Visit to the regional plant-protection service, from sales to design

The service sprays terraced rice and orchards from 40 district stations. It wants a battery-powered six-rotor crop-spraying drone, bought by open tender and scored mainly on price. We expect to build 500 a year.

What they need:
- 16 L of spray mix on board, taken as 16 kg.
- At least 3 L/min at 3 bar. Stations stock 110 degree flat-fan tips with quarter-turn caps, 0.6 L/min each at 3 bar, and want to keep using them.
- 44.4 V supply from two of the packs they already own: 6-cell, 22.2 V, 22 Ah, 2.5 kg, 210 x 95 x 66 mm each. One charge must hold a full aircraft in the air for 10 minutes.
- Two people lift it, so no more than 23 kg with packs and an empty tank. It is weighed at acceptance.
- It travels under the cover of a pickup bed: 1.2 x 1.2 m of floor, 700 mm high. One person makes it ready in two minutes without tools.
- If one motor stops with a full tank, it must still land under control.
- It stands on a 15 degree bank with a full tank.
- Dust, pesticide, rain and a daily hose-down, 5 to 40 °C.
- A station mechanic changes a damaged rotor arm within an hour, using hex keys and spanners. The tender asks for this because the stations have no workshop.

Price: the bid only works if our works cost stays under 3,200 euro without packs.

Our side: we are a small-parts machine shop with three-axis mills and lathes, and we buy in mouldings and castings. We have no lay-up room or autoclave, so any fibre composite must come as stock sheet or tube.

---

**What the aircraft weighs and what that does to it**

1. **Load cases.** I budget 21 kg with packs and 37 kg at take-off. That is 363 N, or 60 N a rotor in hover. If a motor stops, the opposite one is shut down too and four rotors carry 363 / 4 = 91 N each. Neighbours turn in opposite directions, so the remaining four still balance in torque while they pull equally. Heading can't be held, though. The centre of gravity lies 25 x cos 30° = 22 mm toward a stopped front motor, so the two rotors beside it, which turn alike, must pull 363 x 22 / 408 = 20 N more than the other two, or 91 + 20 / 4 = 96 N each, and 20 x 2 / 59 = 0.7 N m is left to turn the aircraft. The flight controller is therefore bought with a motor-out mode that lets the heading go and still holds level and sink rate. The structure's design load is 147 N at any rotor. For a hard landing I take 3 g on one pair of legs: 37 x 9.81 x 3 / 2 = 544 N a leg.

**Lift from a 44.4 V supply**

2. **Rotors of 770 mm on an 815 mm radius.** On a regular hexagon the rotor spacing equals the radius, which leaves 815 - 770 = 45 mm between discs. I estimate 59 N at 2,600 rpm for 2 N m, and 140 N at 4,000 rpm for 4.8 N m.

3. **Direct-drive outrunner, 100 rpm/V.** Unloaded it would reach 4,440 rpm on 44.4 V. It gives 2.5 N m continuously and 5 N m at peak. Hover needs 2.05 N m; whether the continuous rating holds at 40 °C must be settled with the motor's maker. The stopped-motor case needs about 2 x 96 / 59 = 3.3 N m, which is for a landing only. A smaller geared motor would put a gear train in the dust. The shaft runs in two sealed 6001 bearings, and a lip in the motor base takes the thrust. The bell works as a fan, with twelve vents under its rim.

4. **Endurance.** Six rotors at 2.05 N m and 275 rad/s take 3.4 kW, or about 4.0 kW from the packs at 85 % efficiency. Using 80 % of 977 Wh gives 11.8 minutes.

**Getting a 2.4 m span into a pickup**

5. **Arms that fold down, with the pin under the tube.** The pin lies 27 mm below the tube's axis. Thrust then presses the two end faces together, and the latch only carries the arm's weight: 5 N m / 54.5 mm = 92 N, or 275 N in a 3 g landing. Folding up would put full thrust on the latch: 147 N x 398 mm / 54.5 mm = 1.07 kN. Detachable arms would need electrical and hose connections at every set-up.

6. **The pin 417 mm from the centre.** The rotor axis then hangs 398 mm below a pin that is 485 mm above the ground. With a 45 mm pod radius, 42 mm stays free; on the way down the nozzle's valve clears the ground by about 20 mm. Folded, with the blades swung inward, opposite hubs measure 2 x (417 + 27 + 72) = 1,032 mm across.

7. **Friction in the hinge.** A conical washer presses the fork onto two fibre washers for an estimated 4 N m. The arm starts down gently under its 5 N m instead of dropping, and a hand presses it the rest of the way.

**Carrying the arm root without lay-up**

8. **Bought carbon tube for the arms.** The inner tube is 35 x 32 mm. At the outer root clamp it sees 147 N x 661 mm = 97 N m, and 97,000 / 1,268 mm³ = 77 MPa. Glass plies at the ends keep the carbon off the aluminium.

9. **Two flat plates with tube clamps between them.** The clamps stand 58 mm apart, so the outer one carries 147 x 723 / 58 = 1.83 kN. What the tube's wall and the plates bear there isn't shown yet and must be worked out before release. The plates are 3 mm phenolic laminate. Carbon sheet would be stiffer for its weight, but the cost aim rules it out, and phenolic also insulates around the power board. A moulded load-bearing body would need a dearer tool and hide the wiring.

**Sixteen litres that hang from the legs**

10. **Tank between the legs, packs on top of it.** The tank's upper sides lean at the legs' 22.5 degrees, so four clamps hold it directly. The full tank with packs and pump weighs about 230 N, with its centre some 30 mm forward of the middle. In a 3 g landing each front clamp carries 3 x 230 x 102 / 288 = 244 N, in a full-thrust climb about 200 N. Packs on the roof would raise both the weight and the leads. Here they lift over a 12 mm lip and slide out at the tail. The tray leaves about 2.5 mm on each side, taken up by sponge pads.

11. **Skids 626 mm apart and 506 mm long.** With the centre of gravity taken at 400 mm height and 25 mm forward, the aircraft tips at atan(228 / 400) = 30 degrees.

**Spray where the air goes down**

12. **One nozzle under each rotor.** Five stock tips would just reach 3 L/min; six give 3.6. A boom would be another thing to fold. Each drop hangs in a rubber sleeve that yields to the crop. The bought diaphragm pump gives 5 L/min, and 3.6 L/min at 3 bar is 18 W of hydraulic power from a 60 W motor. Its bypass opens at 4.5 bar.

**Current, signals and hoses across a hinge**

13. **Power.** Six motors at 55 A peak draw 330 A. Each pole of the board has four 85 A terminals, 340 A together. That leaves 3 %, and only if the four share evenly, so the speed controllers' current limit must be set by the terminals' measured heating.

14. **Harness.** Each arm's three leads run in one 11 mm sleeve inside the tube. Opening the fold draws 27 x π / 2 = 42 mm, and 55 mm is spare. The spray hose sags past the fold outside.

15. **Satellite receivers under the nose of the canopy.** The pack leads enter at the tail. A mast would keep the compasses farther away, but it has only 100 mm of height left and would catch on the pickup's cover.

**Making 500 a year**

- Tank: HDPE, rotationally moulded with a 3 mm wall. A blow mould costs more than 500 tanks a year repay. Holes are cut afterwards.
- Canopy and lower shell: ASA, injection moulded, with 1.5 degrees of draft on the sides.
- Blades: PA6-GF30, injection moulded, 3,000 of each hand.
- Motor pods: A380 die castings. The pod is the speed controller's heat sink; its fits and holes are machined afterwards.
- Fold halves, clamps and leg sockets: milled 6061-T6, anodised.
- Motor base, bell and shaft: turned. The base and bell are then milled.
- Landing gear: sawn and drilled 18 mm aluminium tube in moulded nylon tees.
- Pack tray and pump bracket: laser-cut and bent 5052 sheet.
- Bought: stators and magnet rings, speed controllers, bearings, pump, flowmeter, nozzles, carbon tubes and the electronics other than the power board.

**Assembly and service**

1. Build motor, pod and nozzle drop on the bench, then the fold with its two tubes, and join them as one arm.
2. Fit the board and lower clamp halves to the lower plate, then the lower shell.
3. Lay in six arms, add the upper clamp halves and the upper plate, and tighten.
4. Fit the hatch with the flight controller, and the receivers.
5. Fit the legs, lift in the tank with its pump, then add crossbars and skids.
6. Close the canopy; fit propellers, packs and cap.

To change an arm, the mechanic pulls the pack plugs, takes off the canopy and hatch, unplugs the power and signal leads and the hose, opens the hose's releasable tie by hand, removes the root screw, loosens four clamp bolts and draws the arm out. The pod moves to the new arm.

**Check against the brief**

- 16 L: the tank is estimated at 16.7 L; to be tested.
- 3 L/min at 3 bar with stock tips: 3.6 L/min by rating; to be tested.
- 44.4 V from the two packs: met, 2 x 22.2 V in series. Their socket and their rating for 330 A are assumed and must be asked of the service.
- 10 minutes: 11.8 calculated; to be tested.
- 23 kg: 20.9 kg calculated, at 20.0 kg for the pieces plus an estimated 0.85 kg of cables and hoses; to be confirmed by weighing the first aircraft.
- 1.2 x 1.2 m and 700 mm: met, at 1,032 mm across and 600 mm high.
- Ready in two minutes without tools: latches and blades work by hand; time to be tested.
- One motor stopped: 96 N needed of 140 N, but heading is lost; control and motor heating to be tested. Whether a turning descent counts as landing under control is still open with the buyer.
- 15 degree bank: met, at about 30 degrees.
- Dust, chemicals, hose-down and temperature: to be tested.
- Arm change in an hour with hex keys and spanners: the tool limit is met. They fit the screws and nuts, and the hose's releasable tie opens by hand, where a plain one would also need a cutter. Time to be tested.
- 3,200 euro: not costed, so still open; purchase prices and machining times must be added up before we bid. Phenolic plates, the rotationally moulded tank, stock tube and hand folding serve it.

Weak spots I accept: hover uses four fifths of the motor's continuous torque. The pack plugs are the only isolator. One risk I don't accept: the compasses share the canopy with high currents; a false heading could send the aircraft toward people, so their error must be measured up to full current with the aircraft tied down, and they must go on a mast that folds down by hand if the flight controller can't correct it. I also accept that the tubes are glued and riveted into the fold, so a broken tube costs its half of the fold as well.

Open points, not yet in the model that follows:
- Landing on four rotors, the compass error and the strength of tube and plates at the root clamps: all three hold up release.
- Works cost: holds up the bid.

design.py (build123d, millimetres) builds the pieces and their assembly, and ends with product, the parts list, where each made piece names the folder of its shop programs. Its other words: bodies: what moves as one, the first standing still; joins: how the copies of a body hold; joints: a tree, each at 0 in the pose drawn; stops: copies that meet at the end of a range; springs: their two ends; cables: drawn only; order: each copy with the way it comes from, and how far; show: about six seconds of the product at work; carries: the load of its use; yearly: how many are made in a year; spec: the ratings, loads, sizes and flows of such a product; drives: what moves each axis; tools: tool points with their payload; balances: it walks, flies, swims or balances. Part 1 of 4:

FILE: design.py
"""Six-rotor crop sprayer with a 16 L tank and drop-down arms. The nose points to -y."""
import functools
import math

from build123d import *


# ---- Airframe. On an arm x runs outward from the craft's centre and z = 0 is the tube's axis.
ARMS = 6
ARM_Z = 512
ROTOR_X = 815
ROTOR_ANGLES = (90, 159, 28, 90, 153, 31)  # where each propeller stands; the first, third and fifth turn anticlockwise
TUBE_D, TUBE_BORE, OUTER_BORE = 35, 32, 33  # roll-wrapped 3K carbon; a glass ply at each end keeps it off the aluminium
SOCKET_D = 35.1
TUBE_ROOT_X = 85
CLEAR = {3: 3.4, 4: 4.5, 5: 5.5}
PITCH = {3: 0.5, 4: 0.7, 5: 0.8, 6: 1.0, 10: 1.0, 24: 1.5}

# ---- Centre frame
PLATE_T = 3
PLATE_FLANK, PLATE_TIP = 156, 166
CLAMP_W, CLAMP_H, CLAMP_T, CLAMP_GAP = 52, 21.5, 8, 0.3
CLAMP_XS, CLAMP_BOLT_Y = (92, 150), 22
DECK_Z = CLAMP_H + PLATE_T
PLATE_WINDOW, PLATE_EYE = (121, 38, 44), 90  # in the lower plate: x, length and width under each tube, and the opening under the board
POST_D, POST_BORE = 8, 5
HATCH_OPENING, HATCH_APOTHEM, HATCH_EAR, HATCH_T, HATCH_SCREW_R, SPACER_TAP = 58, 65, 14, 2, 92, 10
HATCH_Z = DECK_Z + HATCH_T
LEAD_D, FEED_D, PUMP_LEAD_D, PACK_LEAD_D, HARNESS_D = 3, 4.5, 4, 8.5, 11  # signal; 12 AWG; the pump's pair; 16 mm2; an arm's three leads in their braided sleeve
LEAD_HOLE, LEAD_R, FEED_AT = 12, 73, (-10, -92)  # a hole passes its lead's plug, and is then shut by a slit grommet
TAIL_HOLE, TAIL_Y, TAIL_LEADS = 14, 86, [(-2.4, 2.4), (-2.4, -2.4), (2.4, -2.4), (2.4, 2.4)]
GROMMET_Y, GROMMET_HOLE = 120, 32
GROMMET_PACK, GROMMET_PUMP, GROMMET_SIGNALS = (5, 5), (0, -5), [(-10.5, -3.5), (-5.5, -9), (5.5, -9), (10.5, -3.5)]
BUNG_X, BUNG_T, BUNG_SQUEEZE = 100, 10, 1
BREATHER_Y, BREATHER_HOLE, BELLY_DRAIN_X = -50, 6, 70
SEAL_T, SEAL_FLANK, SEAL_TIP, SEAL_SQUEEZE = 3, 150.5, 158, 1  # closed-cell EPDM sponge
LEG_SEAL_W, LEG_SEAL_T, LEG_SEAL_SQUEEZE, LEG_SEAL_GRIP = 3, 3, 0.9, 0.3  # so much larger than its window, and smaller than the socket

# ---- Body shells, parted at the height of the arms
SHELL_WALL, SHELL_DRAFT = 2.2, 1.5
LIP_T, LIP_H, LIP_PLAY = 1.05, 2.5, 0.1  # the lower shell stands up inside the canopy
ARM_FACE, ARM_FACE_HALF = 175, 41
FLANK, FLANK_HALF = 165, 43
SHELL_CORNER = 5
EAVE_Z, EAVE_BEVEL = 29, 2.5
ROOF_Z, ROOF_SIZE = 68, 0.58
BELLY_Z = -33.5
CROWN_Z, CROWN_Y, CROWN_R, CROWN_EDGE = 88, -45, 560, 4
CROWN_FOOT = [(0, -160), (86, -141), (117, -90), (134, -25), (130, 45), (100, 112), (52, 146), (0, 156)]  # right half, at the eaves
CROWN_HEAD = [(0, -147), (84, -124), (94, -86), (102, -30), (97, 32), (71, 85), (37, 111), (0, 119)]  # and just over the top
TAB_W, TAB_T, TAB_L, TAB_SCREW_Z = 12, 3.8, 25, -19
TAB_ANGLES = (30, 150, 210, 330)
BOSS_D, BOSS_PILOT = 7, 2.3

# ---- Root collar: half axes of its ovals
COLLAR_FLANGE, COLLAR_SPIGOT, COLLAR_FLANGE_T, COLLAR_SPIGOT_L = (34, 23.5), (30, 20.5), 2.5, 4
COLLAR_ROWS = [(2.5, 30, 20.8), (22, 25.8, 20.2), (44, 22.4, 19.6), (66, 20.2, 19.2), (88, 18.8, 18.8)]
COLLAR_WALL, COLLAR_SEAT = 1.3, 10

# ---- Fold. Its own x starts at the faces that meet.
FOLD_X, FOLD_L, FOLD_SEAT, FOLD_ANGLE = 424, 60, 40, 90
SLEEVE_D, FOLD_HEAD_D, FOLD_BORE, FOLD_FILLET = 39, 40, 34, 5.5
PIVOT_R = 7
PIVOT_X, PIVOT_Z = -PIVOT_R, -FOLD_HEAD_D / 2 - PIVOT_R
LUG_W, LUG_L, LUG_Z, FORK_GAP, FORK_L = 22, 15, -40, 24, 11
RIB_W, RIB_Z, RIB_L, SLOT_W, SLOT_Z = 18, 33, 27, 10.4, 22
RIVET_X, RIVET_D, RIVET_HEAD = 48, 4, (7, 2.4)
FOLD_PIN_D, FOLD_PIN_PLAY, FOLD_PIN_THREAD, BUSH_D, BUSH_L = 6, 0.03, 10, 8, 10
BUSH_BORE = FOLD_PIN_D + 0.03  # it closes by 0.02 as the bush is pressed into the lug
# The pin's nut draws the fork's ears onto two fibre washers with 2 kN, for 4 N m of friction against the 5 N m of the arm's weight
FRICTION_D, FRICTION_T, CONE_WASHER = 13, (FORK_GAP - LUG_W) / 2, (14, 6.4, 1.9)
GUIDE_BORE, GUIDE_L, GUIDE_SUNK = 29, 8, 0.2
LATCH_W, LATCH_FROM, LATCH_TAIL, LATCH_TOP, LATCH_LIFT = 10, -21, 33.5, 39, 18
LATCH_X, CATCH_X, LATCH_Z, LATCH_PLAY, DOWEL_D, DOWEL_HOLE = 12, -8, 27.5, 0.2, 4, 3.97
SPRING_X, SPRING_D, SPRING_WIRE, SPRING_Z, SPRING_L, SPRING_FREE = 22, 5, 0.6, 20.5, 14.5, 19
SPRING_SEAT_D = 5.5

# ---- Motor pod, about the rotor axis
POD_D, POD_WALL, POD_DRAFT = 90, 2, 2
POD_RIM_Z, POD_CEILING_Z, POD_DECK_Z, POD_PAD_Z, POD_PAD_D = -16, 3, 6.5, 7, 60
POD_SLEEVE_D, POD_MOUTH_X, POD_STEP_X, POD_SEAT_X = 40, -99, -46.5, -50
POD_BOLT_XS, POD_SLIT_W, POD_SLIT_X = (-81, -71), 2, -62
POD_WAY = [(7, -13, 6), (14, -5, 6), (14.5, 1.5, 2)]  # half of the leads' way from the sleeve into the pod
COVER_SCREW_R, COVER_SCREW_ANGLES = 38.5, (62, 118, 242, 298)
COVER_T, COVER_CONE_R, COVER_TIP_Z, SPIGOT_Z = 2, 33, -31, -50
LAMP_X, LAMP_STEM = -38, 6
PHASE_R, PHASE_ANGLES, PHASE_HOLE, DRAIN_D = 35, (75, 90, 105), 6.5, 2.5  # the motor's tails come down beside the controller
BULLET_D, BULLET_L, BULLET_PIN, BULLET_Y, BULLET_Z = 5.8, 12, (4, 8), 6, -16.5  # and plug in under it
ESC_D, ESC_W, ESC_BACK, ESC_T, ESC_SCREW_Y = 75, 52, -27, 13, 20

# ---- Outrunner motor: 81 x 20 stator, 36 slots, 42 magnets
STATOR_D, STATOR_BORE, STATOR_Z, STATOR_H, SLOTS, MAGNETS = 81, 38, 14, 20, 36, 42
RING_BORE, RING_Z, RING_TOP, AIR_GAP = 87, 8.5, 38.5, 0.5
BASE_D, BASE_FLANGE_Z, BASE_TOP, PILOT_D, PILOT_H, LIP_D = 58, 13, 37, 34, 1, 25
MOTOR_SCREW_R, BASE_CORE_D, BASE_LOBE_W = 24, 43, 10
SHAFT_D, BEARING_D, BEARING_W = 12, 28, 8  # 6001-2RS
BEARING_ZS = (POD_PAD_Z - PILOT_H, 27)
SPACER_D, SPACER_L, SHAFT_SPACER = BEARING_D - 0.1, BEARING_ZS[1] - BEARING_ZS[0] - BEARING_W, (15, SHAFT_D + 0.1)
SEAT_D, JOURNAL_D = BEARING_D + 0.01, SHAFT_D + 0.005  # H7 for the rings that stand still, k5 for those that turn
KNURL_OVER, STATOR_LAND = 0.08, 12  # stator and magnet ring are pressed on knurls that stand so much over their bores
BELL_HUB_Z, BELL_UNDER, BELL_TOP, BELL_HUB_D, BELL_POCKET, BELL_SPOKES = BEARING_ZS[1] + BEARING_W, 38.5, 44, 16, (21, 41, 3.5), 6
VENTS, VENT_W, VENT_FROM = 12, 10, 33  # the bell is a fan: air enters under the magnet ring, sweeps deck and coils, and leaves by the vents under the bell's rim
SHAFT_HEAD_D, SHAFT_HEAD_H, SHAFT_TAP, SHAFT_HOLLOW = 16, 3, 12, (8, 23)
SHAFT_END = BEARING_ZS[0] + 0.3  # short of the lower bearing's face, so that its screw clamps both inner rings, their spacer and the bell
KEEPER_D, KEEPER_T = 15, 1.2  # ISO 7093 M5

# ---- Folding propeller
PROP_D, BLADE_X = 770, 40
HUB_SCREW_R, HUB_FOOT_D, HUB_FOOT_Z, HUB_WAIST = 16, 41, 47.5, 14
HUB_WEB_Z, HUB_WEB_X, STRAP_T = 65, 27.5, 4
HUB_POCKET_W, HUB_POCKET_XS, HUB_POCKET_Z, HUB_DRAIN = 10, (4.5, 25), 49, (19.5, 9)
ROOT_R, ROOT_L, ROOT_T, ROOT_EYE, ROOT_BUSH_L, ROOT_DRAFT = 12, 15, 6, 10, 5.5, 1.5
SHOULDER_D, SHOULDER_L, SHOULDER_THREAD = 8, 16, 8
WASHER_D, WASHER_T, DISC_SPRING, DISC_FITTED = 22, 1.5, (20, 8.2, 0.6), 0.95  # the disc spring sits at half its travel and presses the root flat with 320 N
HUB_SEAT_Z = HUB_WEB_Z - DISC_FITTED - 2 * WASHER_T - ROOT_T
SHOULDER_SEAT = SHOULDER_L - (HUB_WEB_Z + STRAP_T - HUB_SEAT_Z)
BLADE_Z = HUB_SEAT_Z + WASHER_T + ROOT_T / 2
BLADE_SWING = 90 + round(math.degrees(math.acos(ROOT_R / math.hypot(BLADE_X - HUB_WEB_X, HUB_WAIST / 2)) - math.atan2(HUB_WAIST / 2, BLADE_X - HUB_WEB_X)), 1)
BLADE_LAND, ROOT_LANDS = 1, {55: ROOT_T, 77: 3.4, 99: 1.3}  # how thick the edges are: the root's square section fades into the aerofoil
# Radius, leading edge, trailing edge, height of the leading edge, pitch angle, thickness. The blade rises toward its tip, so that spin works against its lift.
# A rotor lifts 59 N at 2,600 rpm with 2 N m, and 140 N at 4,000 rpm with 4.8 N m.
BLADE_ROWS = [(BLADE_X + ROOT_L, ROOT_R, -ROOT_R, 0, 0, ROOT_T), (77, 12.5, -19, 2.2, 12, 5.8), (99, 14, -32, 5.2, 20, 5), (121, 15, -40, 7.2, 21, 4.4),
              (143, 15.5, -41.5, 7.8, 20, 4.2), (165, 15.5, -40.5, 7.8, 18, 4.1), (187, 15, -38.5, 7.7, 16.5, 3.9), (209, 14, -36, 7.5, 15, 3.7),
              (231, 13, -33.5, 7.4, 14, 3.5), (253, 11.5, -31, 7.2, 13, 3.3), (275, 10, -28.5, 7, 12, 3), (297, 8, -26, 6.9, 11.5, 2.8),
              (319, 6, -23.5, 6.7, 11, 2.5), (341, 3.5, -21.5, 6.5, 10.5, 2.2), (363, 1, -19.5, 6.3, 10, 1.9), (PROP_D / 2, -5, -15.5, 5.6, 9.5, 1.5)]

# ---- Nozzle drop under each pod
ROD_D, ROD_BORE = 18, 16
HANGER_D, HANGER_BORE, HANGER_Z, HANGER_BOLT_Z = 22, 17.5, -90, -40
ROD_TOP, ROD_END, ROD_SLOT_Z, ROD_SLOT_L, ROD_SLOT_W = -70, -150, -107.5, 28, 9
ROD_CLAMP_D, ROD_CLAMP_H, ROD_CLAMP_EAR, ROD_CLAMP_W, ROD_CLAMP_SLIT = 22.5, 14, 13.5, 11, 2
VALVE_Z, NOZZLE_Z, CAP_END_Z = -174, -200, -216
HOSE_D, HOSE_BORE, GRIP_D, SUCTION_D = 8, 5, 7.95, 12
COUPLER_AT, COUPLER_TILT, COUPLER_L = (-42, 0, -58), 42, 38
TIE_X, LEG_TIE_Z = 356, 408
FAN_SKEW = 5  # every fan lies across the flight path, turned so far that neighbours do not meet

# ---- Landing gear
GEAR_D, LEG_BORE, GEAR_BORE = 18, 15.6, 16
SKID_X, SKID_L, LEG_Y, SPLAY = 313, 506, 72, 22.5
FOAM_D, FOAM_L = 28, 148
SKID_Z = FOAM_D / 2
BRACE_Z, BRACE_GAP = 124, 14
TEE_D, TEE_L, TEE_BRANCH, TEE_GAP = 23, 40, 44, 0.3
TEE_BOLT_AT, TEE_BOLT_Y, TEE_BOSS_D, TEE_BOSS_H, TEE_PAD_H, TEE_CROSS_AT = 37, 14, 7, 6.5, 12, 24
LEG_SPAN = (ARM_Z - DECK_Z - SKID_Z) / math.cos(math.radians(SPLAY))  # from the skid's axis to the lower plate
LEG_TOP_X = SKID_X - LEG_SPAN * math.sin(math.radians(SPLAY))
LEG_SOCKET_D, LEG_SOCKET_L, LEG_HEAD_L, LEG_SEAT, LEG_BOLT_AT, LEG_SCREW_Y = 23, 48, 15, 10, 36, 17  # the head reaches through the lower shell's seal
TANK_CLAMP_Z, TANK_CLAMP_W, TANK_CLAMP_T, TANK_CLAMP_Y, TANK_CAP_H = 312, 32, 12, 12.5, 11.5
TANK_SCREW_Y, TANK_EAR, TANK_EAR_T, TANK_CLAMP_TAP = 21.5, 26.5, 4, 10

# ---- Tank, in the craft's own frame
TANK_WALL, TANK_EDGE = 3, 12
TANK_FLOOR, TANK_WAIST, TANK_TOP = 176, 280, 366
TANK_HALF, TANK_FLOOR_HALF, TANK_FRONT, TANK_END, TANK_FLANK, TANK_CORNER = 180, 92, -152, 128, 94, 42
TANK_STERN = (94, 214)
NOSE_HALF, NOSE_Y, NOSE_TOP, NOSE_CHIN, NOSE_BROW = 68, -302, 386, 322, 344
CHIN_PANEL_W, CHIN_PANEL = 96, 5
TANK_STEP = [(114, 214), (134, 222)]  # the lower flanks step in toward the floor
GROOVE_XS, GROOVE_W, GROOVE_L, GROOVE_H = (-44, 0, 44), 22, 170, 4  # they stiffen the top under the packs
SCALLOP_X, SCALLOP_W, SCALLOP_H = 126, 44, 12  # in each shoulder, between the belts
NECK_Y, NECK_D, NECK_Z, NECK_HOLE, MOUTH_D, MOUTH_Z, MOUTH_BORE = -243, 112, 390, 96, 103, 415, 95
RAIL_X, RAIL_W, RAIL_H, RAIL_L = 109, 18, 12, 216
KEEL_W, KEEL_H, KEEL_Y = 26, 16, -70
CAP_D, CAP_H, CAP_T, CAP_DISH_D, CAP_DISH, CAP_RIBS, CAP_PITCH = 112, 27, 2.5, 76, 6, 12, 6
THREAD_DEPTH, THREAD_CREST, THREAD_FLANK, THREAD_Z, THREAD_TURNS, THREAD_PLAY = 2, 1.8, 10, 8, 2, 0.3
CAP_BORE, CAP_GROOVE_D, CAP_GROOVE_W, CAP_RELIEF = MOUTH_D + 2 * THREAD_PLAY, MOUTH_D + 2 * (THREAD_DEPTH + THREAD_PLAY), 2.8, (-8.5, -2)  # the cap's square thread is cut after moulding
CAP_RELIEF_D = CAP_GROOVE_D + 0.2
GASKET_D, GASKET_BORE, GASKET_T, GASKET_SQUEEZE, VENT_D = CAP_BORE + 0.6, 90, 3, 1, 6  # closed-cell sponge, which a hand squeezes with 60 N
INSERT_D, INSERT_L, INSERT_FLANGE, INSERT_FLANGE_D = 9, 10, 1, 14
OUTLET_Y, OUTLET_D, OUTLET_L, SENSOR_X, SENSOR_D = 20, 30, 40, 60, 12
STRAINER_THREAD, STRAINER_GRIP, SIEVE_H = 24, 9, 26
TANK_GAP = (SKID_X - (TANK_WAIST - SKID_Z) * math.tan(math.radians(SPLAY)) - TANK_HALF) * math.cos(math.radians(SPLAY))  # leg's axis to the tank's side

# ---- Packs, pump and manifold
PACK_L, PACK_W, PACK_H, PACK_Y = 210, 95, 66, -15
PACK_X = PACK_W / 2 + 0.1
TRAY_T, TRAY_BEND, TRAY_LIP, TRAY_END, TRAY_SCREW = 1.2, 1.5, 12, 13, (82, PACK_L / 2 + 7.5)
TRAY_PLAY, TRAY_FLARE = 2.5, 15  # room on each side for packs that are large or swollen; the end lips lean out
TRAY_X, TRAY_Y = PACK_W + TRAY_PLAY - TRAY_BEND, PACK_L / 2 + TRAY_PLAY - 2  # where the bends begin
LIP_PAD_L, LIP_PAD_W, LIP_PAD_T = 130, 9, 3  # sponge on each lip takes up that room
TRAY_END_LIP, TRAY_SIDE_LIP, TRAY_EAR = 68, 96, (72, 91)
TRAY_Z = TANK_TOP + INSERT_FLANGE
PACK_Z = TRAY_Z + TRAY_T
BELT_W, BELT_T, BELT_X, BELT_YS = 25, 1.5, 129, (-48, 32)
PUMP_Y, PUMP_Z, PUMP_PORT_X, PUMP_FEET = 162, 156, -45, [(x, y) for x in (-8, 42) for y in (-19, 19)]
BRACKET_T, BRACKET_X, BRACKET_W, BRACKET_TOP, BRACKET_REACH, BRACKET_BEND = 2, 17, 70, 274, 191, 3
BRACKET_Z, MOUNT_H, BRACKET_WINDOW = 194, 8, (32, 56, 238)  # the window's width, height and middle
BRACKET_SCREWS = [(BRACKET_X + x, z) for x in (-24, 24) for z in (234, 264)]
METER_Y, METER_Z, METER_SCREW = 150, 310, 21
MANIFOLD_Y, MANIFOLD_L, MANIFOLD_W, MANIFOLD_H, MANIFOLD_PORT_X, MANIFOLD_BORE = -100, 96, 26, 18, 26, 6
MANIFOLD_SCREWS = [(-13, -8), (13, 8)]

# ---- Electronics
BOARD_APOTHEM, BOARD_T, BOARD_LIFT, BOARD_SCREW_R, BOARD_HOLE, BOARD_STUD = 55, 2, 6, 53, 3.2, 8
BOARD_TOP = -CLAMP_H + BOARD_LIFT + BOARD_T
XT60_X, XT30_Y, TERMINAL_X, TERMINAL_YS, LUG_Y, LUG_HEIGHT = 46, 49, 9, (-21, -7, 7, 21), 42, 14
XT60_PINS, XT30_PINS = (XT60_X - 6, 7.2, 2.7), (XT30_Y - 3.5, 5, 1.9)  # radius, pitch and hole for AMASS XT60PW and XT30PW
TERMINAL_PITCH, TERMINAL_PIN = 4.435, 1.85  # REDCUBE M5
PILOT_W, PILOT_L, PILOT_BOX_H, PAD_T, PAD_R = 40, 53, 21, 3, 4
# The receivers' compasses stand under the nose of the crown, as far from the pack leads as the canopy allows
GNSS_X, GNSS_Y, GNSS_D, BOX_Y, BEACON_X = 30, -96, 56, 130, 56
SHELF_T, SHELF_LIFT, SHELF_POSTS = 2, 35, [(-64, -84), (0, -112), (64, -84)]
PILOT_PLUG, PILOT_PLUG_H = (6, 5), 4.5

UP = (Align.CENTER, Align.CENTER, Align.MIN)
DOWN = (Align.CENTER, Align.CENTER, Align.MAX)
CUT = Mode.SUBTRACT


# ================================================================ Sketches and features used throughout
def tan(degrees):
    return math.tan(math.radians(degrees))


def polar(r, degrees, across=0):
    """The point r along that direction and `across` to the left of it."""
    c, s = math.cos(math.radians(degrees)), math.sin(math.radians(degrees))
    return r * c - across * s, r * s + across * c


def outline(points, plane=Plane.XY):
    """A polygon on a plane; a third number rounds that corner."""
    if sum(a[0] * b[1] - b[0] * a[1] for a, b in zip(points, points[1:] + points[:1])) < 0:
        points = points[::-1]
    edges, ends = [], []
    for a, b, c in zip(points[-1:] + points, points, points[1:] + points[:1]):
        corner, r = Vector(b[:2]), b[2] if len(b) > 2 else 0
        u, v = ((Vector(q[:2]) - corner).normalized() for q in (a, c))
        half = math.radians(u.get_angle(v)) / 2
        ends.append((corner + u * (r / math.tan(half)), corner + v * (r / math.tan(half))))
        if r:
            edges.append(Edge.make_three_point_arc(ends[-1][0], corner + (u + v).normalized() * (r / math.sin(half) - r), ends[-1][1]))
        edges.append(None)
    runs = iter(Edge.make_line(p[1], q[0]) for p, q in zip(ends, ends[1:] + ends[:1]))
    return plane * Face(Wire([edge or next(runs) for edge in edges]))


def inset(points, by):
    """An anticlockwise polygon with every side moved inward."""
    moved = []
    for a, b, c in zip(points[-1:] + points, points, points[1:] + points[:1]):
        u, v = (Vector(p[1] - q[1], q[0] - p[0]).normalized() for p, q in ((a, b), (b, c)))
        shift = (u + v) * (by / (1 + u.dot(v)))
        moved.append((b[0] + shift.X, b[1] + shift.Y))
    return moved


def both_sides(half):
    return half + [(-x, *rest) for x, *rest in half[::-1]]


def oval(a, b, plane):
    with BuildSketch(plane, mode=Mode.PRIVATE) as sketch:
        Ellipse(a, b)
    return sketch.sketch


def turn(points, mode=Mode.ADD, at=Plane.XY):
    """Revolves (radius, z) points about the z axis of `at`."""
    revolve(outline(points, Plane(at.origin, at.x_dir, -at.y_dir)), Axis(at.origin, at.z_dir), mode=mode)


def rod(d, a, b, mode=Mode.ADD):
    """A cylinder, or with CUT a hole, from a to b."""
    way = Vector(b) - Vector(a)
    with Locations(Plane(a, z_dir=way)):
        Cylinder(d / 2, way.length, align=UP, mode=mode)


def block(xs, ys, zs, mode=Mode.ADD, r=0):
    """A box between these limits, its upright edges rounded by r."""
    corners = [(xs[0], ys[0], r), (xs[1], ys[0], r), (xs[1], ys[1], r), (xs[0], ys[1], r)]
    extrude(outline(corners, Plane.XY.offset(min(zs))), amount=abs(zs[1] - zs[0]), dir=(0, 0, 1), mode=mode)


def tube(d, bore, length):
    with BuildPart() as p:
        Cylinder(d / 2, length, align=UP)
        Cylinder(bore / 2, length, align=UP, mode=CUT)
    return p.part


def facing(point, way):
    """A place whose z axis points that way."""
    return Plane(point, z_dir=way).location


def hexagon(flank, tip):
    """A six-sided outline with its corners cut off square to the arms."""
    half = (flank - tip * math.cos(math.radians(30))) * 2
    return [polar(tip, 60 * k, side * half) for k in range(ARMS) for side in (-1, 1)]


CLAMP_BOLTS = [polar(x, 60 * k, y) for k in range(ARMS) for x in CLAMP_XS for y in (-CLAMP_BOLT_Y, CLAMP_BOLT_Y)]
CORNERS = [(1, -1), (1, 1), (-1, 1), (-1, -1)]
LEG_SCREWS = [(sx * LEG_TOP_X, sy * LEG_Y + dy) for sx, sy in CORNERS for dy in (-LEG_SCREW_Y, LEG_SCREW_Y)]
BOARD_SCREWS = [polar(BOARD_SCREW_R, a) for a in TAB_ANGLES]
HATCH_SCREWS = [polar(HATCH_SCREW_R, a) for a in TAB_ANGLES]
ROOT_SCREWS = [polar(CLAMP_XS[0], 60 * k) for k in range(ARMS)]
DECK_LEADS = [polar(LEAD_R, 60 * k) for k in range(ARMS)] + [FEED_AT]
TERMINALS = [(way * TERMINAL_X, y) for way in (-1, 1) for y in TERMINAL_YS]  # plus, then minus
MOTOR_SCREWS = [polar(MOTOR_SCREW_R, 45 + 90 * i) for i in range(4)]
HUB_SCREWS = [polar(HUB_SCREW_R, 45 + 90 * i) for i in range(4)]
COVER_SCREWS = [polar(COVER_SCREW_R, a) for a in COVER_SCREW_ANGLES]
PHASE_HOLES = [polar(PHASE_R, a) for a in PHASE_ANGLES]


# ================================================================ Body shells
def body_corners():
    return [p for k in range(ARMS) for p in (
        polar(ARM_FACE, 60 * k, -ARM_FACE_HALF), polar(ARM_FACE, 60 * k, ARM_FACE_HALF),
        polar(FLANK, 60 * k + 30, -FLANK_HALF), polar(FLANK, 60 * k + 30, FLANK_HALF))]


def body_section(z, by, size=1.0):
    """The body's outline at height z: six proud faces for the arms, six recessed flanks between them."""
    return outline([(x * size, y * size, SHELL_CORNER * size) for x, y in inset(body_corners(), by)], Plane.XY.offset(z))


def crown_section(half, z, wall):
    """The shield on top: a shallow arc across the nose and one curve round the sides and tail."""
    wide, long = max(x for x, _ in half), (half[-1][1] - half[0][1]) / 2
    right = [(x * (1 - 1.15 * wall / wide), y * (1 - 1.1 * wall / long)) for x, y in half]
    left = [(-x, y) for x, y in right[-2:0:-1]]
    with BuildSketch(Plane.XY.offset(z), mode=Mode.PRIVATE) as sketch:
        with BuildLine():
            ThreePointArc(left[-1], right[0], right[1])
            Spline(*right[1:], *left)
        make_face()
    return sketch.sketch


@functools.cache
def canopy_form(wall=0):
    """The canopy's outside, or with a wall the room under it."""
    lean, drop = EAVE_Z * tan(SHELL_DRAFT), wall * 0.55
    with BuildPart() as crown:
        loft([crown_section(CROWN_FOOT, EAVE_Z - 2, wall), crown_section(CROWN_HEAD, CROWN_Z + 2, wall)], ruled=True)
        with Locations(Pos(0, CROWN_Y, CROWN_Z - CROWN_R) * Rot(90, 0, -90)):
            Sphere(CROWN_R - wall, mode=Mode.INTERSECT)
        foot = crown.faces().sort_by(Axis.Z)[0].edges()
        fillet([e for e in crown.edges() if e not in foot], CROWN_EDGE - wall)
    with BuildPart() as p:
        loft([body_section(0, wall), body_section(EAVE_Z - drop, wall + lean),
              body_section(EAVE_Z + EAVE_BEVEL - 1.5 * drop, lean + EAVE_BEVEL + 0.6 * wall),
              body_section(ROOF_Z - 2 * drop, lean + EAVE_BEVEL, ROOF_SIZE)], ruled=True)
        add(crown.part)
    return p.part


def arm_openings():
    """Ovals through the six arm faces, for the spigots of the root collars."""
    with BuildPart(mode=Mode.PRIVATE) as p:
        for k in range(ARMS):
            face = Plane((*polar(ARM_FACE - 8, 60 * k), 0), (*polar(1, 60 * k + 90), 0), (*polar(1, 60 * k), 0))
            extrude(oval(COLLAR_SPIGOT[0] + 0.3, COLLAR_SPIGOT[1] + 0.3, face), amount=10)
    return p.part


def tab_face(z):
    """How far from the centre the lower shell's flank has its inner face."""
    return FLANK - SHELL_WALL - abs(z) * tan(SHELL_DRAFT)


def canopy_tabs():
    """Four tongues that hang behind the lower shell's flanks and take its screws."""
    inner, top = tab_face(0) - TAB_T, EAVE_Z + 6
    with BuildPart(mode=Mode.PRIVATE) as p:
        for a in TAB_ANGLES:
            rows = [(-TAB_L, tab_face(TAB_L) - 0.05), (0, tab_face(0) - 0.05)], [(0, FLANK - 1.5), (EAVE_Z - 2, FLANK - 2.2), (top, FLANK - 5.5)]
            for row in rows:
                loft([outline([polar(x, a, s * (TAB_W / 2 + z * tan(0.7))) for x, s in ((inner - z * tan(0.7), -1), (out, -1), (out, 1), (inner - z * tan(0.7), 1))],
                              Plane.XY.offset(z)) for z, out in row], ruled=True)
    return p.part


@functools.cache
def seam_lip(play=0):
    """The inner half of the wall along the flanks, broken at arms and tongues: the lower shell's lip, or with play the canopy's rebate for it."""
    outside, high, draft = SHELL_WALL - LIP_T - play, LIP_H + 2 * play, LIP_H * tan(1)
    with BuildPart(mode=Mode.PRIVATE) as p:
        loft([body_section(0, outside), body_section(high, outside + draft)], ruled=True)
        if not play:
            loft([body_section(0, SHELL_WALL), body_section(high, SHELL_WALL - draft)], ruled=True, mode=CUT)
        with BuildSketch():
            with PolarLocations(ARM_FACE, ARMS):
                Rectangle(20, 2 * (ARM_FACE_HALF - 2 - 3 * play))
            for a in TAB_ANGLES:
                with Locations(polar(FLANK, a)):
                    Rectangle(20, TAB_W + 2 - 6 * play, rotation=a)
        extrude(amount=high, mode=CUT)
    return p.part


@functools.cache
def canopy_moulding():
    with BuildPart() as p:
        add(canopy_form())
        add(canopy_form(SHELL_WALL), mode=CUT)
        add(seam_lip(LIP_PLAY), mode=CUT)
        add(arm_openings(), mode=CUT)
        add(canopy_tabs() & (canopy_form() + Box(400, 400, TAB_L, align=DOWN, mode=Mode.PRIVATE)))
    return p.part


def make_canopy():
    with BuildPart() as p:
        add(canopy_moulding())
        for a in TAB_ANGLES:
            rod(4, (*polar(FLANK - 8, a), TAB_SCREW_Z), (*polar(FLANK, a), TAB_SCREW_Z), CUT)  # for M3 heat-set inserts
    return p.part


@functools.cache
def belly_form(wall=0):
    lean = -(BELLY_Z + EAVE_BEVEL) * tan(SHELL_DRAFT)
    with BuildPart() as p:
        loft([body_section(BELLY_Z + wall, lean + EAVE_BEVEL + 0.6 * wall), body_section(BELLY_Z + EAVE_BEVEL + 0.6 * wall, lean + wall),
              body_section(0, wall)], ruled=True)
    return p.part


def leg_window(more):
    """Round a leg socket's head where it passes the floor, so much larger."""
    with BuildSketch(mode=Mode.PRIVATE) as sketch:
        SlotOverall(2 * LEG_SCREW_Y + 14 + 2 * more, (LEG_SOCKET_D + 1) / math.cos(math.radians(SPLAY)) + 2 * more, rotation=90)
    return sketch.sketch


LEG_WINDOWS = [(sx * (LEG_TOP_X - (BELLY_Z + SHELL_WALL / 2 + DECK_Z) * tan(SPLAY)), sy * LEG_Y) for sx, sy in CORNERS]


def belly_windows():
    """Openings in the floor for the leg sockets and the grommet, and two drains, which also let the body breathe."""
    with BuildPart(mode=Mode.PRIVATE) as p:
        with BuildSketch(Plane.XY.offset(BELLY_Z)):
            with Locations(*LEG_WINDOWS):
                add(leg_window(LEG_SEAL_W))
            with Locations((0, GROMMET_Y)):
                Circle(GROMMET_HOLE / 2)
            with Locations((-BELLY_DRAIN_X, 0), (BELLY_DRAIN_X, 0)):
                Circle(DRAIN_D / 2)
        extrude(amount=SHELL_WALL)
    return p.part


def make_leg_seal():
    """Sponge, squeezed between a leg socket and its window."""
    with BuildPart() as p:
        extrude(leg_window(LEG_SEAL_W + LEG_SEAL_SQUEEZE), amount=LEG_SEAL_T)
        extrude(leg_window(-LEG_SEAL_GRIP), amount=LEG_SEAL_T, mode=CUT)
    return p.part


@functools.cache
def belly_moulding():
    floor = BELLY_Z + SHELL_WALL
    with BuildPart() as p:
        add(belly_form())
        add(belly_form(SHELL_WALL), mode=CUT)
        add(seam_lip())
        add(arm_openings(), mode=CUT)
        add(belly_windows(), mode=CUT)
        # Bosses under the lower plate, for the shell's own screws and for the manifold's
        for (x, y), hole in [*[(at, CLEAR[3]) for at in HATCH_SCREWS], *[((x, MANIFOLD_Y + y), BOSS_PILOT) for x, y in MANIFOLD_SCREWS]]:
            turn([(0, floor), (BOSS_D / 2 + 0.15, floor), (BOSS_D / 2, -DECK_Z), (0, -DECK_Z)], at=Plane((x, y, 0)))
            rod(hole, (x, y, BELLY_Z), (x, y, 0), CUT)
    return p.part


def make_lower_shell():
    with BuildPart() as p:
        add(belly_moulding())
        for a in TAB_ANGLES:
            rod(CLEAR[3], (*polar(FLANK - 5, a), TAB_SCREW_Z), (*polar(FLANK + 1, a), TAB_SCREW_Z), CUT)
    return p.part


def seal_outlines():
    """The seal presses on the canopy's wall all round, and on three sides of each tongue."""
    rim = inset(body_corners(), SHELL_WALL + (DECK_Z + SEAL_T) * tan(SHELL_DRAFT) - SEAL_SQUEEZE)
    flank, notch, half = tab_face(DECK_Z + SEAL_T) + SEAL_SQUEEZE, tab_face(0) - TAB_T + 0.2, TAB_W / 2 - 0.2
    outer = []
    for i, point in enumerate(rim):
        outer.append((*point, SHELL_CORNER))
        if i % 4 == 2 and (a := 60 * (i // 4) + 30) in TAB_ANGLES:
            outer += [(*polar(x, a, y), 0.5) for x, y in ((flank, -half), (notch, -half), (notch, half), (flank, half))]
    return outer, [(*point, 8) for point in hexagon(SEAL_FLANK, SEAL_TIP)]


def make_canopy_seal():
    outer, inner = seal_outlines()
    with BuildPart() as p:
        extrude(outline(outer), amount=SEAL_T)
        extrude(outline(inner), amount=SEAL_T, mode=CUT)
    return p.part


@functools.cache
def collar_form():
    with BuildPart() as p:
        loft([oval(*COLLAR_FLANGE, Plane.XY), oval(COLLAR_FLANGE[0] - 0.2, COLLAR_FLANGE[1] - 0.2, Plane.XY.offset(COLLAR_FLANGE_T))])
        loft([oval(a, b, Plane.XY.offset(z)) for z, a, b in COLLAR_ROWS])
        loft([oval(COLLAR_SPIGOT[0] - 0.2, COLLAR_SPIGOT[1] - 0.2, Plane.XY.offset(-COLLAR_SPIGOT_L)), oval(*COLLAR_SPIGOT, Plane.XY)])
    return p.part


@functools.cache
def collar_room():
    nose, seat = COLLAR_ROWS[-1][0], SOCKET_D / 2
    rows = [(-COLLAR_SPIGOT_L, COLLAR_SPIGOT[0] - 1.5, COLLAR_SPIGOT[1] - 1.4)]
    rows += [(z, a - COLLAR_WALL, max(b - COLLAR_WALL, seat + (nose - z) * tan(0.7))) for z, a, b in COLLAR_ROWS[1:-1]]
    rows += [(nose - COLLAR_SEAT, seat + 0.11, seat + 0.1), (nose, seat, seat)]
    with BuildPart() as p:
        loft([oval(a, b, Plane.XY.offset(z)) for z, a, b in rows], ruled=True)
    return p.part


def make_root_collar():
    """The fairing that flares from the tube to an oval flange on the body. z runs along the arm."""
    with BuildPart() as p:
        add(collar_form())
        add(collar_room(), mode=CUT)
    return p.part


# ================================================================ Centre frame
def plate_sketch(upper):
    with BuildSketch(mode=Mode.PRIVATE) as sketch:
        add(outline([(*point, 8) for point in hexagon(PLATE_FLANK, PLATE_TIP)]))
        with Locations(*CLAMP_BOLTS, *LEG_SCREWS):
            Circle(CLEAR[4] / 2, mode=CUT)
        with Locations(*HATCH_SCREWS):
            Circle(CLEAR[3] / 2, mode=CUT)
        if upper:  # the board lifts out through the opening; every hole is closed by the hatch, a screw or a bush
            add(outline([(*polar(HATCH_OPENING / math.cos(math.radians(30)), 30 + 60 * k), 5) for k in range(ARMS)]), mode=CUT)
            with Locations(*ROOT_SCREWS):
                Circle(CLEAR[4] / 2, mode=CUT)
            with Locations(*DECK_LEADS):
                Circle(LEAD_HOLE / 2, mode=CUT)
            with Locations((0, TAIL_Y)):
                Circle(TAIL_HOLE / 2, mode=CUT)
            with Locations(*SHELF_POSTS):
                Circle(CLEAR[3] / 2, mode=CUT)
        else:
            Circle(PLATE_EYE / 2, mode=CUT)
            with PolarLocations(PLATE_WINDOW[0], ARMS):
                RectangleRounded(*PLATE_WINDOW[1:], 6, mode=CUT)
            with Locations(*BOARD_SCREWS):
                Circle(CLEAR[3] / 2, mode=CUT)
            with Locations((0, GROMMET_Y)):
                Circle(GROMMET_HOLE / 2, mode=CUT)
    return sketch.sketch


def make_lower_plate():
    with BuildPart() as p:
        extrude(plate_sketch(False), amount=PLATE_T)
    return p.part


def make_upper_plate():
    with BuildPart() as p:
        extrude(plate_sketch(True), amount=PLATE_T)
    return p.part


def make_hatch():
    """Carries the flight controller and the breather of its barometer, and comes off with them to open the way to the power board."""
    with BuildPart() as p:
        with BuildSketch() as sketch:
            RegularPolygon(HATCH_APOTHEM, ARMS, major_radius=False, rotation=30)
            for a in TAB_ANGLES[:2]:
                SlotCenterToCenter(2 * HATCH_SCREW_R, HATCH_EAR, rotation=a)
            fillet([v for v in sketch.vertices() if math.hypot(v.X, v.Y) < HATCH_SCREW_R], 5)
            with Locations(*HATCH_SCREWS):
                Circle(CLEAR[3] / 2, mode=CUT)
            with Locations((0, BREATHER_Y)):
                Circle(BREATHER_HOLE / 2, mode=CUT)
        extrude(amount=HATCH_T)
    return p.part


def saddle(width, height, thick, bore, bolt_y, hole, shoulder=0):
    """Half of a tube clamp, lying flat: the tube runs along z and the bolts along y."""
    with BuildPart() as p:
        with BuildSketch():
            add(outline([(-width / 2, CLAMP_GAP), (width / 2, CLAMP_GAP), (width / 2, height, shoulder), (-width / 2, height, shoulder)]))
            Circle(bore / 2, mode=CUT)
        extrude(amount=thick)
        for x in (-bolt_y, bolt_y):
            rod(hole, (x, 0, thick / 2), (x, height, thick / 2), CUT)
    return p.part


def make_root_clamp():
    """The upper half. In the inner of an arm's two, an M4 screw through the crown enters the tube and clocks it."""
    with BuildPart() as p:
        add(saddle(CLAMP_W, CLAMP_H, CLAMP_T, TUBE_D, CLAMP_BOLT_Y, CLEAR[4], 1))
        rod(4, (0, 0, CLAMP_T / 2), (0, CLAMP_H, CLAMP_T / 2), CUT)
    return p.part


def make_root_saddle():
    """The lower half, tapped M4 right through for a screw from each plate."""
    return saddle(CLAMP_W, CLAMP_H, CLAMP_T, TUBE_D, CLAMP_BOLT_Y, 4, 1)


def make_frame_post():
    return tube(POST_D, POST_BORE, 2 * CLAMP_H)


def make_antenna_shelf():
    with BuildPart() as p:
        with BuildSketch():
            with Locations((0, GNSS_Y)):
                RectangleRounded(2 * SHELF_POSTS[2][0] + 12, GNSS_D - 12, 8)
            with Locations(*SHELF_POSTS):
                Circle(CLEAR[3] / 2, mode=CUT)
        extrude(amount=SHELF_T)
    return p.part


def make_damping_pad():
    with BuildPart() as p:
        block((-PILOT_W / 2, PILOT_W / 2), (-PILOT_L / 2, PILOT_L / 2), (0, PAD_T), r=PAD_R)
    return p.part


def make_power_board():
    with BuildPart() as p:
        with BuildSketch():
            RegularPolygon(BOARD_APOTHEM, ARMS, major_radius=False, rotation=30)
            with Locations(*BOARD_SCREWS):
                Circle(BOARD_HOLE / 2, mode=CUT)
            for (r, pitch, d), angles in ((XT60_PINS, range(0, 360, 60)), (XT30_PINS, (90, 270))):
                with Locations(*[polar(r, a, side * pitch / 2) for a in angles for side in (-1, 1)]):
                    Circle(d / 2, mode=CUT)
            with Locations(*TERMINALS), GridLocations(TERMINAL_PITCH, TERMINAL_PITCH, 3, 3):
                Circle(TERMINAL_PIN / 2, mode=CUT)
        extrude(amount=BOARD_T)
    return p.part


# ================================================================ Arms and folds
INNER_TUBE_L = FOLD_X - FOLD_L + FOLD_SEAT - TUBE_ROOT_X
OUTER_TUBE_X = FOLD_X + FOLD_L - FOLD_SEAT


def arm_tube(start, end, bore, holes):
    with BuildPart() as p:
        rod(TUBE_D, (0, 0, 0), (end - start, 0, 0))
        rod(bore, (0, 0, 0), (end - start, 0, 0), CUT)
        for x, size in holes:
            rod(size + 0.1, (x - start, -TUBE_D, 0), (x - start, TUBE_D, 0), CUT)
    return p.part


def make_inner_tube():
    with BuildPart() as p:
        add(arm_tube(TUBE_ROOT_X, TUBE_ROOT_X + INNER_TUBE_L, TUBE_BORE, [(FOLD_X - RIVET_X, RIVET_D)]))
        rod(4.2, (CLAMP_XS[0] - TUBE_ROOT_X, 0, 0), (CLAMP_XS[0] - TUBE_ROOT_X, 0, TUBE_D), CUT)
    return p.part


def make_outer_tube():
    return arm_tube(OUTER_TUBE_X, ROTOR_X + POD_SEAT_X, OUTER_BORE, [(FOLD_X + RIVET_X, RIVET_D), *[(ROTOR_X + x, 3) for x in POD_BOLT_XS]])


def make_tube_bung():
    """Sponge round the harness in the tube's root: what enters at an open fold stays out of the body."""
    return tube(TUBE_BORE + BUNG_SQUEEZE, HARNESS_D, BUNG_T)


def guide_profile():
    bore, r = GUIDE_BORE / 2, FOLD_BORE / 2 - 0.08
    return [(r, 0), (r, 1), (r - 0.08, GUIDE_L), (bore + 0.08, GUIDE_L, 1.5), (bore, 0, 2)]


def make_lead_guide():
    """A ring with rounded lips in each mouth of the fold, over which the harness slides."""
    with BuildPart() as p:
        turn(guide_profile())
    return p.part


def fold_end_view(d, under=None):
    """A fold half seen along the tube: the sleeve, the latch's rib on top and the lug or fork below."""
    with BuildSketch(Plane.YZ, mode=Mode.PRIVATE) as sketch:
        Circle(d / 2)
        Rectangle(RIB_W, RIB_Z, align=(Align.CENTER, Align.MIN))
        if under:
            Rectangle(under[0], -under[1], align=(Align.CENTER, Align.MAX))
        fillet([v for v in sketch.vertices() if abs(math.hypot(v.X, v.Y) - d / 2) < 1e-4 and abs(v.Y) > 1], FOLD_FILLET)
    return sketch.sketch


def socket_side_view():
    return outline([(0, LUG_Z), (0, RIB_Z), (-LUG_L, RIB_Z, 5), (-LUG_L, LUG_Z, 8)], Plane.XZ)


def fork_side_view():
    """The ears round the pin, with a gusset that runs up to the sleeve."""
    under = -FOLD_HEAD_D / 2
    with BuildSketch(Plane.XZ, mode=Mode.PRIVATE) as sketch:
        with BuildLine():
            eye = CenterArc((PIVOT_X, PIVOT_Z), PIVOT_R, 90, 210)
            Polyline(eye @ 1, (FORK_L, under - 2), (FORK_L, RIB_Z), (0, RIB_Z), (0, under), eye @ 0)
        make_face()
    return sketch.sketch


def fold_machining(way):
    """What both halves share: the tube's seat with its lead-in, the cable way, the rivets' holes and the latch's slot."""
    r, seat = SOCKET_D / 2, FOLD_L - FOLD_SEAT
    turn([(0, 0), (FOLD_BORE / 2, 0), (FOLD_BORE / 2, seat), (r, seat), (r, FOLD_L - 0.5), (r + 0.5, FOLD_L), (0, FOLD_L)], CUT, Plane((0, 0, 0), (0, 0, -1), (way, 0, 0)))
    rod(RIVET_D + 0.1, (way * RIVET_X, -SLEEVE_D, 0), (way * RIVET_X, SLEEVE_D, 0), CUT)
    block((-FOLD_L, FOLD_L), (-SLOT_W / 2, SLOT_W / 2), (SLOT_Z, RIB_Z), CUT)


def make_fold_socket():
    """The inner half. Its lug's heel stops the arm when it hangs."""
    with BuildPart() as p:
        extrude(fold_end_view(SLEEVE_D, (LUG_W, LUG_Z)), amount=LUG_L, dir=(-1, 0, 0))
        extrude(socket_side_view(), amount=SLEEVE_D, both=True, mode=Mode.INTERSECT)
        rod(SLEEVE_D, (-FOLD_L, 0, 0), (-LUG_L, 0, 0))
        fold_machining(-1)
        rod(BUSH_D, (PIVOT_X, -LUG_W, PIVOT_Z), (PIVOT_X, LUG_W, PIVOT_Z), CUT)
        rod(DOWEL_HOLE, (CATCH_X, -RIB_W, LATCH_Z), (CATCH_X, RIB_W, LATCH_Z), CUT)
    return p.part


def make_fold_fork():
    """The outer half. Thrust presses its face on the socket's, so the latch only carries the arm's weight."""
    with BuildPart() as p:
        extrude(fold_end_view(FOLD_HEAD_D, (FOLD_HEAD_D, PIVOT_Z - PIVOT_R - 1)), amount=RIB_L, both=True)
        extrude(fork_side_view(), amount=SLEEVE_D, both=True, mode=Mode.INTERSECT)
        extrude(Pos(FORK_L, 0, 0) * fold_end_view(SLEEVE_D), amount=RIB_L - FORK_L, dir=(1, 0, 0))
        rod(SLEEVE_D, (RIB_L, 0, 0), (FOLD_L, 0, 0))
        fold_machining(1)
        block((-FOLD_L, FOLD_L), (-FORK_GAP / 2, FORK_GAP / 2), (LUG_Z, -FOLD_HEAD_D / 2), CUT)
        rod(FOLD_PIN_D, (PIVOT_X, -SLEEVE_D, PIVOT_Z), (PIVOT_X, SLEEVE_D, PIVOT_Z), CUT)
        rod(DOWEL_HOLE, (LATCH_X, -RIB_W, LATCH_Z), (LATCH_X, RIB_W, LATCH_Z), CUT)
        rod(SPRING_SEAT_D, (SPRING_X, 0, SPRING_Z), (SPRING_X, 0, RIB_Z), CUT)
    return p.part


def latch_profile():
    """A nose whose ramp rides over the catch pin, the hook, a throat that rests on the pin, a toe that holds it up while the arm hangs,
    a heel that ends the lift, and the tail over the spring."""
    hook, throat, tip, heel = CATCH_X - DOWEL_D / 2 - LATCH_PLAY, LATCH_Z + DOWEL_D / 2, LATCH_Z - 3.5, 5
    heel_z = LATCH_Z + (SLOT_Z - LATCH_Z + heel * math.sin(math.radians(LATCH_LIFT))) / math.cos(math.radians(LATCH_LIFT))
    return [(LATCH_FROM, LATCH_TOP, 1.5), (LATCH_FROM, LATCH_TOP - 5, 2), (hook - 1.2, tip), (hook, tip), (hook, throat, 1.5), (LATCH_X - 11, throat, 2),
            (LATCH_X - 11, SLOT_Z + 0.3), (LATCH_X - 8, SLOT_Z + 0.3), (LATCH_X + heel, heel_z), (LATCH_X + heel, LATCH_TAIL, 1.5), (RIB_L, LATCH_TAIL), (RIB_L, LATCH_TOP, 1.5)]


def make_latch():
    """Lies flat: x along the arm, y up, z along its pin."""
    with BuildPart() as p:
        extrude(outline(latch_profile()), amount=LATCH_W / 2, both=True)
        rod(DOWEL_D + 0.1, (LATCH_X, LATCH_Z, -LATCH_W), (LATCH_X, LATCH_Z, LATCH_W), CUT)
        rod(SPRING_SEAT_D, (SPRING_X, SPRING_Z, 0), (SPRING_X, SPRING_Z + SPRING_L, 0), CUT)
    return p.part


def make_latch_spring():
    return tube(SPRING_D, SPRING_D - 2 * SPRING_WIRE, SPRING_L)


def bush_profile():
    r = BUSH_D / 2 + 0.02
    return [(BUSH_BORE / 2, 0), (r, 0), (r, BUSH_L - 0.3), (r - 0.3, BUSH_L), (BUSH_BORE / 2, BUSH_L)]


def make_fold_bush():
    with BuildPart() as p:
        turn(bush_profile())
    return p.part


# ================================================================ Motor pod
def pod_room():
    """The room for the speed controller, with four bosses for the cover."""
    r, deep = POD_D / 2 - POD_WALL, POD_CEILING_Z - POD_RIM_Z
    rim = r + POD_RIM_Z * tan(POD_DRAFT / 2)
    with BuildPart(mode=Mode.PRIVATE) as p:
        turn([(0, POD_RIM_Z), (rim, POD_RIM_Z), (rim - deep * tan(2.3), POD_CEILING_Z, 1.5), (0, POD_CEILING_Z)])
        for a in COVER_SCREW_ANGLES:
            with BuildSketch(Plane.XY.offset(POD_RIM_Z)):
                with Locations(polar(COVER_SCREW_R + 4, a)):
                    SlotCenterToCenter(8, 6, rotation=a)
            extrude(amount=deep, taper=-2.3, mode=CUT)
    return p.part


def pod_way():
    with BuildPart(mode=Mode.PRIVATE) as p:
        extrude(outline(both_sides(POD_WAY), Plane.YZ.offset(POD_SEAT_X - 1)), amount=15, taper=POD_DRAFT)
    return p.part

def pod_form(stock=0):
    """The outside as cast: the cup under the motor and the sleeve for the tube."""
    r, big = POD_D / 2, POD_SLEEVE_D / 2 + 1
    with BuildPart(mode=Mode.PRIVATE) as p:
        rod(POD_SLEEVE_D, (POD_MOUTH_X, 0, 0), (-r * 0.75, 0, 0))
        step = POD_STEP_X - 14 * tan(2 * POD_DRAFT)
        extrude(outline([(POD_MOUTH_X, -big), (step, -big), (POD_STEP_X, POD_RIM_Z, 1), (0, POD_RIM_Z), (0, POD_DECK_Z), (POD_STEP_X, POD_DECK_Z, 1),
                         (step, big), (POD_MOUTH_X, big)], Plane.XZ), amount=r, both=True, mode=Mode.INTERSECT)
        turn([(0, POD_RIM_Z), (r + POD_RIM_Z * tan(POD_DRAFT * 0.65), POD_RIM_Z), (r, 0), (r - POD_DECK_Z * tan(POD_DRAFT), POD_DECK_Z),
              (POD_PAD_D / 2 + 0.5, POD_DECK_Z), (POD_PAD_D / 2 - stock, POD_PAD_Z + stock), (0, POD_PAD_Z + stock)])
    return p.part


def make_motor_mount():
    with BuildPart() as p:
        add(pod_form())
        add(pod_room(), mode=CUT)
        r, deep = SOCKET_D / 2, POD_SEAT_X - POD_MOUTH_X
        turn([(0, 0), (r + 0.5, 0), (r, 0.5), (r, deep), (0, deep)], CUT, Plane((POD_MOUTH_X, 0, 0), (0, 0, -1), (1, 0, 0)))
        add(pod_way(), mode=CUT)
        with BuildSketch(Plane.XY.offset(TUBE_D / 4)):  # the slit lets the two cross bolts close the sleeve
            with Locations(((POD_MOUTH_X - 2 + POD_SLIT_X) / 2, 0)):
                SlotCenterToCenter(POD_SLIT_X - POD_MOUTH_X + 2, POD_SLIT_W)
        extrude(amount=TUBE_D, mode=CUT)
        for x in POD_BOLT_XS:
            rod(CLEAR[3], (x, -TUBE_D, 0), (x, TUBE_D, 0), CUT)
        rod(PILOT_D + 0.04, (0, 0, BEARING_ZS[0]), (0, 0, POD_PAD_Z), CUT)  # centres the motor and keeps its lower bearing in
        rod(LIP_D, (0, 0, 0), (0, 0, POD_PAD_Z), CUT)
        for x, y in MOTOR_SCREWS:
            turn([(0, POD_CEILING_Z), (4.5, POD_CEILING_Z), (CLEAR[4] / 2, POD_CEILING_Z + 4.5 - CLEAR[4] / 2), (CLEAR[4] / 2, POD_PAD_Z), (0, POD_PAD_Z)], CUT, Plane((x, y, 0)))
        for x, y in PHASE_HOLES:
            rod(PHASE_HOLE, (x, y, POD_CEILING_Z), (x, y, POD_PAD_Z), CUT)
        for y in (-ESC_SCREW_Y, ESC_SCREW_Y):
            rod(3, (0, y, POD_CEILING_Z), (0, y, POD_PAD_Z), CUT)
        for x, y in COVER_SCREWS:
            rod(3, (x, y, POD_RIM_Z), (x, y, POD_RIM_Z + 10), CUT)
    return p.part


def cover_form():
    r, under = POD_D / 2 + POD_RIM_Z * tan(POD_DRAFT * 0.65), POD_RIM_Z - COVER_T
    with BuildPart(mode=Mode.PRIVATE) as p:
        turn([(0, POD_RIM_Z), (r, POD_RIM_Z), (r - 0.1, under + 1.2), (r - 1.3, under), (COVER_CONE_R, under), (HANGER_D / 2 + 1, COVER_TIP_Z),
              (ROD_D / 2 + 0.1, COVER_TIP_Z), (ROD_D / 2 - 0.1, SPIGOT_Z + 0.8), (ROD_D / 2 - 0.8, SPIGOT_Z), (0, SPIGOT_Z)])
    return p.part


def cover_room():
    bore = ROD_D / 2 - COVER_T
    with BuildPart(mode=Mode.PRIVATE) as p:
        turn([(0, POD_RIM_Z), (COVER_CONE_R - 0.8, POD_RIM_Z), (HANGER_D / 2 + 0.3, COVER_TIP_Z + COVER_T), (bore + 0.2, COVER_TIP_Z + COVER_T, 1.5),
              (bore - 0.2, SPIGOT_Z + COVER_T, 1), (0, SPIGOT_Z + COVER_T)])
        for (x, y), d in [*[(at, CLEAR[3]) for at in COVER_SCREWS], ((LAMP_X, 0), LAMP_STEM)]:
            rod(d, (x, y, POD_RIM_Z - COVER_T), (x, y, POD_RIM_Z))
    return p.part


def make_pod_cover():
    """Shuts the pod from below; its spigot carries the nozzle drop."""
    with BuildPart() as p:
        add(cover_form())
        add(cover_room(), mode=CUT)
        rod(CLEAR[3], (0, -ROD_D, HANGER_BOLT_Z), (0, ROD_D, HANGER_BOLT_Z), CUT)
        rod(DRAIN_D, (0, 0, SPIGOT_Z), (0, 0, SPIGOT_Z + COVER_T), CUT)
    return p.part


def motor_base_profile():
    """From the pilot's end outward, up the post and down the bearing bore."""
    low, seat, post, bore = BEARING_ZS[0], BEARING_ZS[1] + BEARING_W, (STATOR_BORE + KNURL_OVER) / 2, SEAT_D / 2
    guide, land = STATOR_BORE / 2 - 0.03, STATOR_Z + STATOR_LAND  # the press lies between the bearings, clear of their seats
    return [(bore + 0.3, low), (PILOT_D / 2 - 0.3, low), (PILOT_D / 2, low + 0.3), (PILOT_D / 2, POD_PAD_Z), (BASE_D / 2, POD_PAD_Z), (BASE_D / 2, BASE_FLANGE_Z),
            (post + 2, BASE_FLANGE_Z), (post + 2, STATOR_Z), (post, STATOR_Z), (post, land), (guide, land + 0.5), (guide, STATOR_Z + STATOR_H), (guide - 1, BASE_TOP),
            (LIP_D / 2, BASE_TOP), (LIP_D / 2, seat), (bore, seat), (bore, low + 0.3)]


def base_flange():
    """A lobe for each screw; the cooling air passes between them."""
    with BuildSketch(mode=Mode.PRIVATE) as sketch:
        Circle(BASE_CORE_D / 2)
        for a in (45, 135):
            SlotOverall(BASE_D - 0.4, BASE_LOBE_W, rotation=a)
        fillet([v for v in sketch.vertices() if abs(math.hypot(v.X, v.Y) - BASE_CORE_D / 2) < 1e-4 and min(abs(v.X), abs(v.Y)) > 1], 3.2)
    return sketch.sketch


def make_motor_base():
    with BuildPart() as p:
        turn(motor_base_profile())
        extrude(Pos(0, 0, BEARING_ZS[0]) * base_flange(), amount=BASE_TOP, mode=Mode.INTERSECT)
        for x, y in MOTOR_SCREWS:
            rod(4, (x, y, POD_PAD_Z), (x, y, BASE_FLANGE_Z), CUT)
    return p.part


def make_bearing_spacer():
    return tube(SPACER_D, LIP_D, SPACER_L)


def make_shaft_spacer():
    """Between the inner rings; faced to the same length as the spacer between the outer ones."""
    return tube(*SHAFT_SPACER, SPACER_L)


def bell_profile():
    bore, plug, r = SHAFT_D / 2, (RING_BORE + KNURL_OVER) / 2, POD_D / 2
    return [(bore, BELL_HUB_Z), (plug - 0.4, BELL_HUB_Z), (plug, BELL_HUB_Z + 0.4), (plug, RING_TOP),
            (r, RING_TOP), (r, BELL_TOP - 1.2), (r - 1.2, BELL_TOP), (bore + 0.5, BELL_TOP), (bore, BELL_TOP - 0.5)]


def bell_pockets():
    """Six pockets under the bell leave six spokes, which throw the air outward."""
    with BuildSketch(mode=Mode.PRIVATE) as sketch:
        Circle(BELL_POCKET[1])
        Circle(BELL_POCKET[0], mode=CUT)
        with PolarLocations(BELL_POCKET[1] * 0.75, BELL_SPOKES):
            Rectangle(BELL_POCKET[1], 3, mode=CUT)
        fillet(sketch.vertices(), 5.5)
    return sketch.sketch


def make_motor_bell():
    with BuildPart() as p:
        turn(bell_profile())
        turn([(BELL_HUB_D / 2, BELL_HUB_Z), (BELL_POCKET[1], BELL_HUB_Z), (BELL_POCKET[1], BELL_UNDER), (BELL_HUB_D / 2, BELL_UNDER)], CUT)
        extrude(Pos(0, 0, BELL_UNDER) * bell_pockets(), amount=BELL_POCKET[2], mode=CUT)
        with BuildSketch(Plane.XY.offset(BELL_HUB_Z)):
            with PolarLocations(VENT_FROM + POD_D / 8, VENTS, start_angle=180 / VENTS):
                SlotCenterToCenter(POD_D / 4, VENT_W)
        extrude(amount=BELL_UNDER + BELL_POCKET[2] - BELL_HUB_Z, mode=CUT)
        for x, y in HUB_SCREWS:
            rod(3, (x, y, BELL_UNDER), (x, y, BELL_TOP), CUT)
    return p.part
